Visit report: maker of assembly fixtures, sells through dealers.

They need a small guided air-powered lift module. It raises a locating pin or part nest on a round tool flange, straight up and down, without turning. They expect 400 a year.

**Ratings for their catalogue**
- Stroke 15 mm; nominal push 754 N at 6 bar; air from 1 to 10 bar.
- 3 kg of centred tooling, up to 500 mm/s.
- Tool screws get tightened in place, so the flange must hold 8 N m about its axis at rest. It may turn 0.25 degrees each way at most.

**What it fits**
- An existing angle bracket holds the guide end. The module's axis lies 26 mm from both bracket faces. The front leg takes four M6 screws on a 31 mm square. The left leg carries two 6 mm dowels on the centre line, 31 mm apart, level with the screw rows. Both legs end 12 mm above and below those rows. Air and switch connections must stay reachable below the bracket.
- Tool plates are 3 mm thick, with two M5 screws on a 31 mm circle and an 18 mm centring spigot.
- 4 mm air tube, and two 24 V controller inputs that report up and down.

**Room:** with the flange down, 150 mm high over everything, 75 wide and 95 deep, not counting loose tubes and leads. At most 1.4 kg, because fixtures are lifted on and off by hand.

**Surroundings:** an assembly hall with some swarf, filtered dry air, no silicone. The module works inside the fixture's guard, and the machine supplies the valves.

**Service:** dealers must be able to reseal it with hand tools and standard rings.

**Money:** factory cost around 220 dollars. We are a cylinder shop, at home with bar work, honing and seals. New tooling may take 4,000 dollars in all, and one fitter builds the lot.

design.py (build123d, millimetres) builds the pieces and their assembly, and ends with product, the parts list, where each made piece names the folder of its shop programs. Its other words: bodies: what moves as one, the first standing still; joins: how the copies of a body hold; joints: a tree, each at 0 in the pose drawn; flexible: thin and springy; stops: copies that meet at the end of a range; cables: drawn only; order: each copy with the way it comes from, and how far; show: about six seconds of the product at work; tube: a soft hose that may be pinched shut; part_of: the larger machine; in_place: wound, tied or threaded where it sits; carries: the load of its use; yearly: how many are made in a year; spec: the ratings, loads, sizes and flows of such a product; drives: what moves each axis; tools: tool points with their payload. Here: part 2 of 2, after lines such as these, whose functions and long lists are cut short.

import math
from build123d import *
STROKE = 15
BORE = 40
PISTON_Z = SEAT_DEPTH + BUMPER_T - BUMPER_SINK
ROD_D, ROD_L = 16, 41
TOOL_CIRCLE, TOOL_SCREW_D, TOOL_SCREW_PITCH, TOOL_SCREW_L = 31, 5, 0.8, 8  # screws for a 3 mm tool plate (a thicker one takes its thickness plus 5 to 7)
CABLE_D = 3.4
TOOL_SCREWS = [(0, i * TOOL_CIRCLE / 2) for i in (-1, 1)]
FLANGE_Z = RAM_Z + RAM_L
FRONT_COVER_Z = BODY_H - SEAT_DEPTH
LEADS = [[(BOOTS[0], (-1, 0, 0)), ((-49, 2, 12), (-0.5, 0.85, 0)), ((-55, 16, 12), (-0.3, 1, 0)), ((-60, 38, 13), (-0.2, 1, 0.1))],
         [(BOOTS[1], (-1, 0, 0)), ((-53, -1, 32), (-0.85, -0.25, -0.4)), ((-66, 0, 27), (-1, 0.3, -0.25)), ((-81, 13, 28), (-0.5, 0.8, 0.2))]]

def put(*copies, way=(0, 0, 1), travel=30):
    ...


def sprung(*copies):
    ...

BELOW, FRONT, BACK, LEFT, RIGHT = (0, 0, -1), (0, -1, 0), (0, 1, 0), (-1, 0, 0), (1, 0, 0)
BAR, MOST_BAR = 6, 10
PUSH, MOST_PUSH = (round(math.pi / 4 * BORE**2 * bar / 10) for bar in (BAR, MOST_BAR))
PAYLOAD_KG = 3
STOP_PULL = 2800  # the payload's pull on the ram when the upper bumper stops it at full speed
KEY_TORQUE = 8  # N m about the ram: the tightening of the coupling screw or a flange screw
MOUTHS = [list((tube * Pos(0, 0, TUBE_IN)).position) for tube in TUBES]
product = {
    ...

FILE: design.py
    # Thrust at 6 and at 10 bar; the return stroke pulls 633 N at 6 bar.
    "drives": [{"joint": "lift", "by": ["Cylinder body-1", "Piston-1"], "rated": PUSH, "peak": MOST_PUSH, "speed": 500, "brake": False}],
    "tools": [{"on": "Ram-1", "at": [0, 0, FLANGE_Z], "payload_kg": PAYLOAD_KG}],
    # Air: 6 bar (1 to 10) through the machine's soft-start valve and 5/2 valve; the lower tube lifts, the upper one lowers.
    # Each line needs a meter-out throttle, set to 500 mm/s or less, and the lower one a pilot-operated check valve, which holds a raised load when the stop circuit vents the supply.
    # The 5/2 valve rests on "lower", and may lift only once the soft start has reached full pressure, so no stroke runs against an empty chamber.
    # 24 V DC from the machine's fused controller, 10 mA an input: each two-core lead (2 x 0.14 mm2) puts its reed switch in series with one input.
    # Reed switch-1 reports the ram down, Reed switch-2 the ram up: each gets 5 mT at its end of the stroke, closes about 4 mm before it, and is open at mid-stroke.
    # The leads end open, for the machine's terminals; the module has no motor, brake or board.
    "cables": [{"d": CABLE_D, "finish": "grey plastic", "through": [["frame", list(at), list(way)] for at, way in lead]} for lead in LEADS],
    # Piston screw 7 N m, stack screws 3.5, key screw 3, coupling screw 8, all with medium threadlocker, which is neither drawn nor listed
    # Bore, rod, all seals and O-rings, the wiper's lip and the key's way get silicone-free pneumatic grease as they are fitted; the air needs no oil.
    "order": [
        put("Cylinder body-1"),
        {"group": "rear cover", "steps": [put("Rear cover-1"), sprung("Cover O-ring-1")]},
        put("@rear cover", way=BELOW), put("Circlip-1", way=BELOW),
        {"group": "piston", "steps": [put("Piston-1"), put("Bumper-1", way=BELOW), put("Bumper-2"), put("Rod O-ring-1"), put("Piston rod-1"), put("Piston screw-1", way=BELOW),
                                      sprung("Wear ring-1", "Magnet ring-1", "Piston seal-1")]},
        put("@piston", travel=50),
        {"group": "front cover", "steps": [put("Front cover-1"), put("Rod bush-1", way=BELOW), sprung("Rod seal-1", "Cover O-ring-2")]},  # the rod seal is folded into its groove and springs open
        put("@front cover"), put("Circlip-2"),
        put("Square nut-1", "Square nut-2", travel=40),
        {"group": "plate", "steps": [put("Adapter plate-1"), put("Dowel-1")]},
        put("@plate"),
        {"group": "housing", "steps": [put("Guide housing-1"), put("Guide bush-1", way=BELOW), put("Guide bush-2"), put("Wiper case-1", "Wiper-1")]},
        put("@housing"), put("Stack screw-1", "Stack screw-2", "Stack screw-3", "Stack screw-4", way=BELOW, travel=80),
        put("Ram-1", travel=70), put("Guide key-1", way=BACK), put("Key screw-1", way=BACK), put("Coupling screw-1", travel=85),
        put("Key cover-1", way=BACK), put("Cover screw-1", "Cover screw-2", way=BACK),
        {"group": "front flange screw", "steps": [put("Flange screw-1"), put("Lock washer-1", way=BELOW)]}, put("@front flange screw"),
        {"group": "back flange screw", "steps": [put("Flange screw-2"), put("Lock washer-2", way=BELOW)]}, put("@back flange screw"),
        put("Elbow stud-1", "Thread seal-1", "Elbow body-1", "Elbow collar-1", way=FRONT),
        put("Elbow stud-2", "Thread seal-2", "Elbow body-2", "Elbow collar-2", way=FRONT),
        put("Lower air tube-1", "Upper air tube-1", way=RIGHT),
        put("Reed switch-1", "Lead boot-1", way=LEFT), put("Switch screw-1", way=LEFT),
        put("Reed switch-2", "Lead boot-2", way=LEFT), put("Switch screw-2", way=LEFT),
        {"put": ["Cable tie-1", "Cable tie-2"], "in_place": "tied"},
    ],
    "show": [{"move": {"lift": STROKE}, "seconds": 1}, {"move": {"lift": STROKE}, "seconds": 0.8}, {"move": {"lift": 0}, "seconds": 1}, {"move": {"lift": 0}, "seconds": 0.5},
             {"move": {"lift": STROKE}, "seconds": 1}, {"move": {"lift": STROKE}, "seconds": 0.7}, {"move": {"lift": 0}, "seconds": 1}],
    "carries": [{"on": ["Ram-1"], "newtons": round(9.81 * PAYLOAD_KG)}],
    "spec": {
        "grams": 1250,
        "volts": 24,
        "work": [{"drive": "lift", "by": "fluid", "out": "lift", "travel": STROKE, "newtons": 0.7 * PUSH, "rated": PUSH}],
        "loads": [{"in": "Cylinder body-1", "bar": MOST_BAR}, {"on": "Ram-1", "newtons": MOST_PUSH, "way": [0, 0, -1], "at": [0, 0, FLANGE_Z]},
                  {"on": "Ram-1", "newtons": STOP_PULL, "way": [0, 0, 1], "at": [0, 0, FLANGE_Z]},
                  {"on": "Ram-1", "newtons": round(1000 * KEY_TORQUE / (TOOL_CIRCLE / 2)), "way": [1, 0, 0], "at": [*TOOL_SCREWS[0], FLANGE_Z]}],
        "mates": [["Cylinder body-1", "G1/8"], ["Guide housing-1", "M6"], ["Guide housing-1", "holes 31"], ["Ram-1", "M5"]],
        "flows": [{"of": "air", "bar": BAR, "in": MOUTHS[0], "out": [0, 0, PISTON_Z], "bore": 2},
                  {"of": "air", "bar": BAR, "in": MOUTHS[1], "out": [0, (BORE + ROD_D) / 4, FRONT_COVER_Z - 5], "bore": 2}],
    },
}
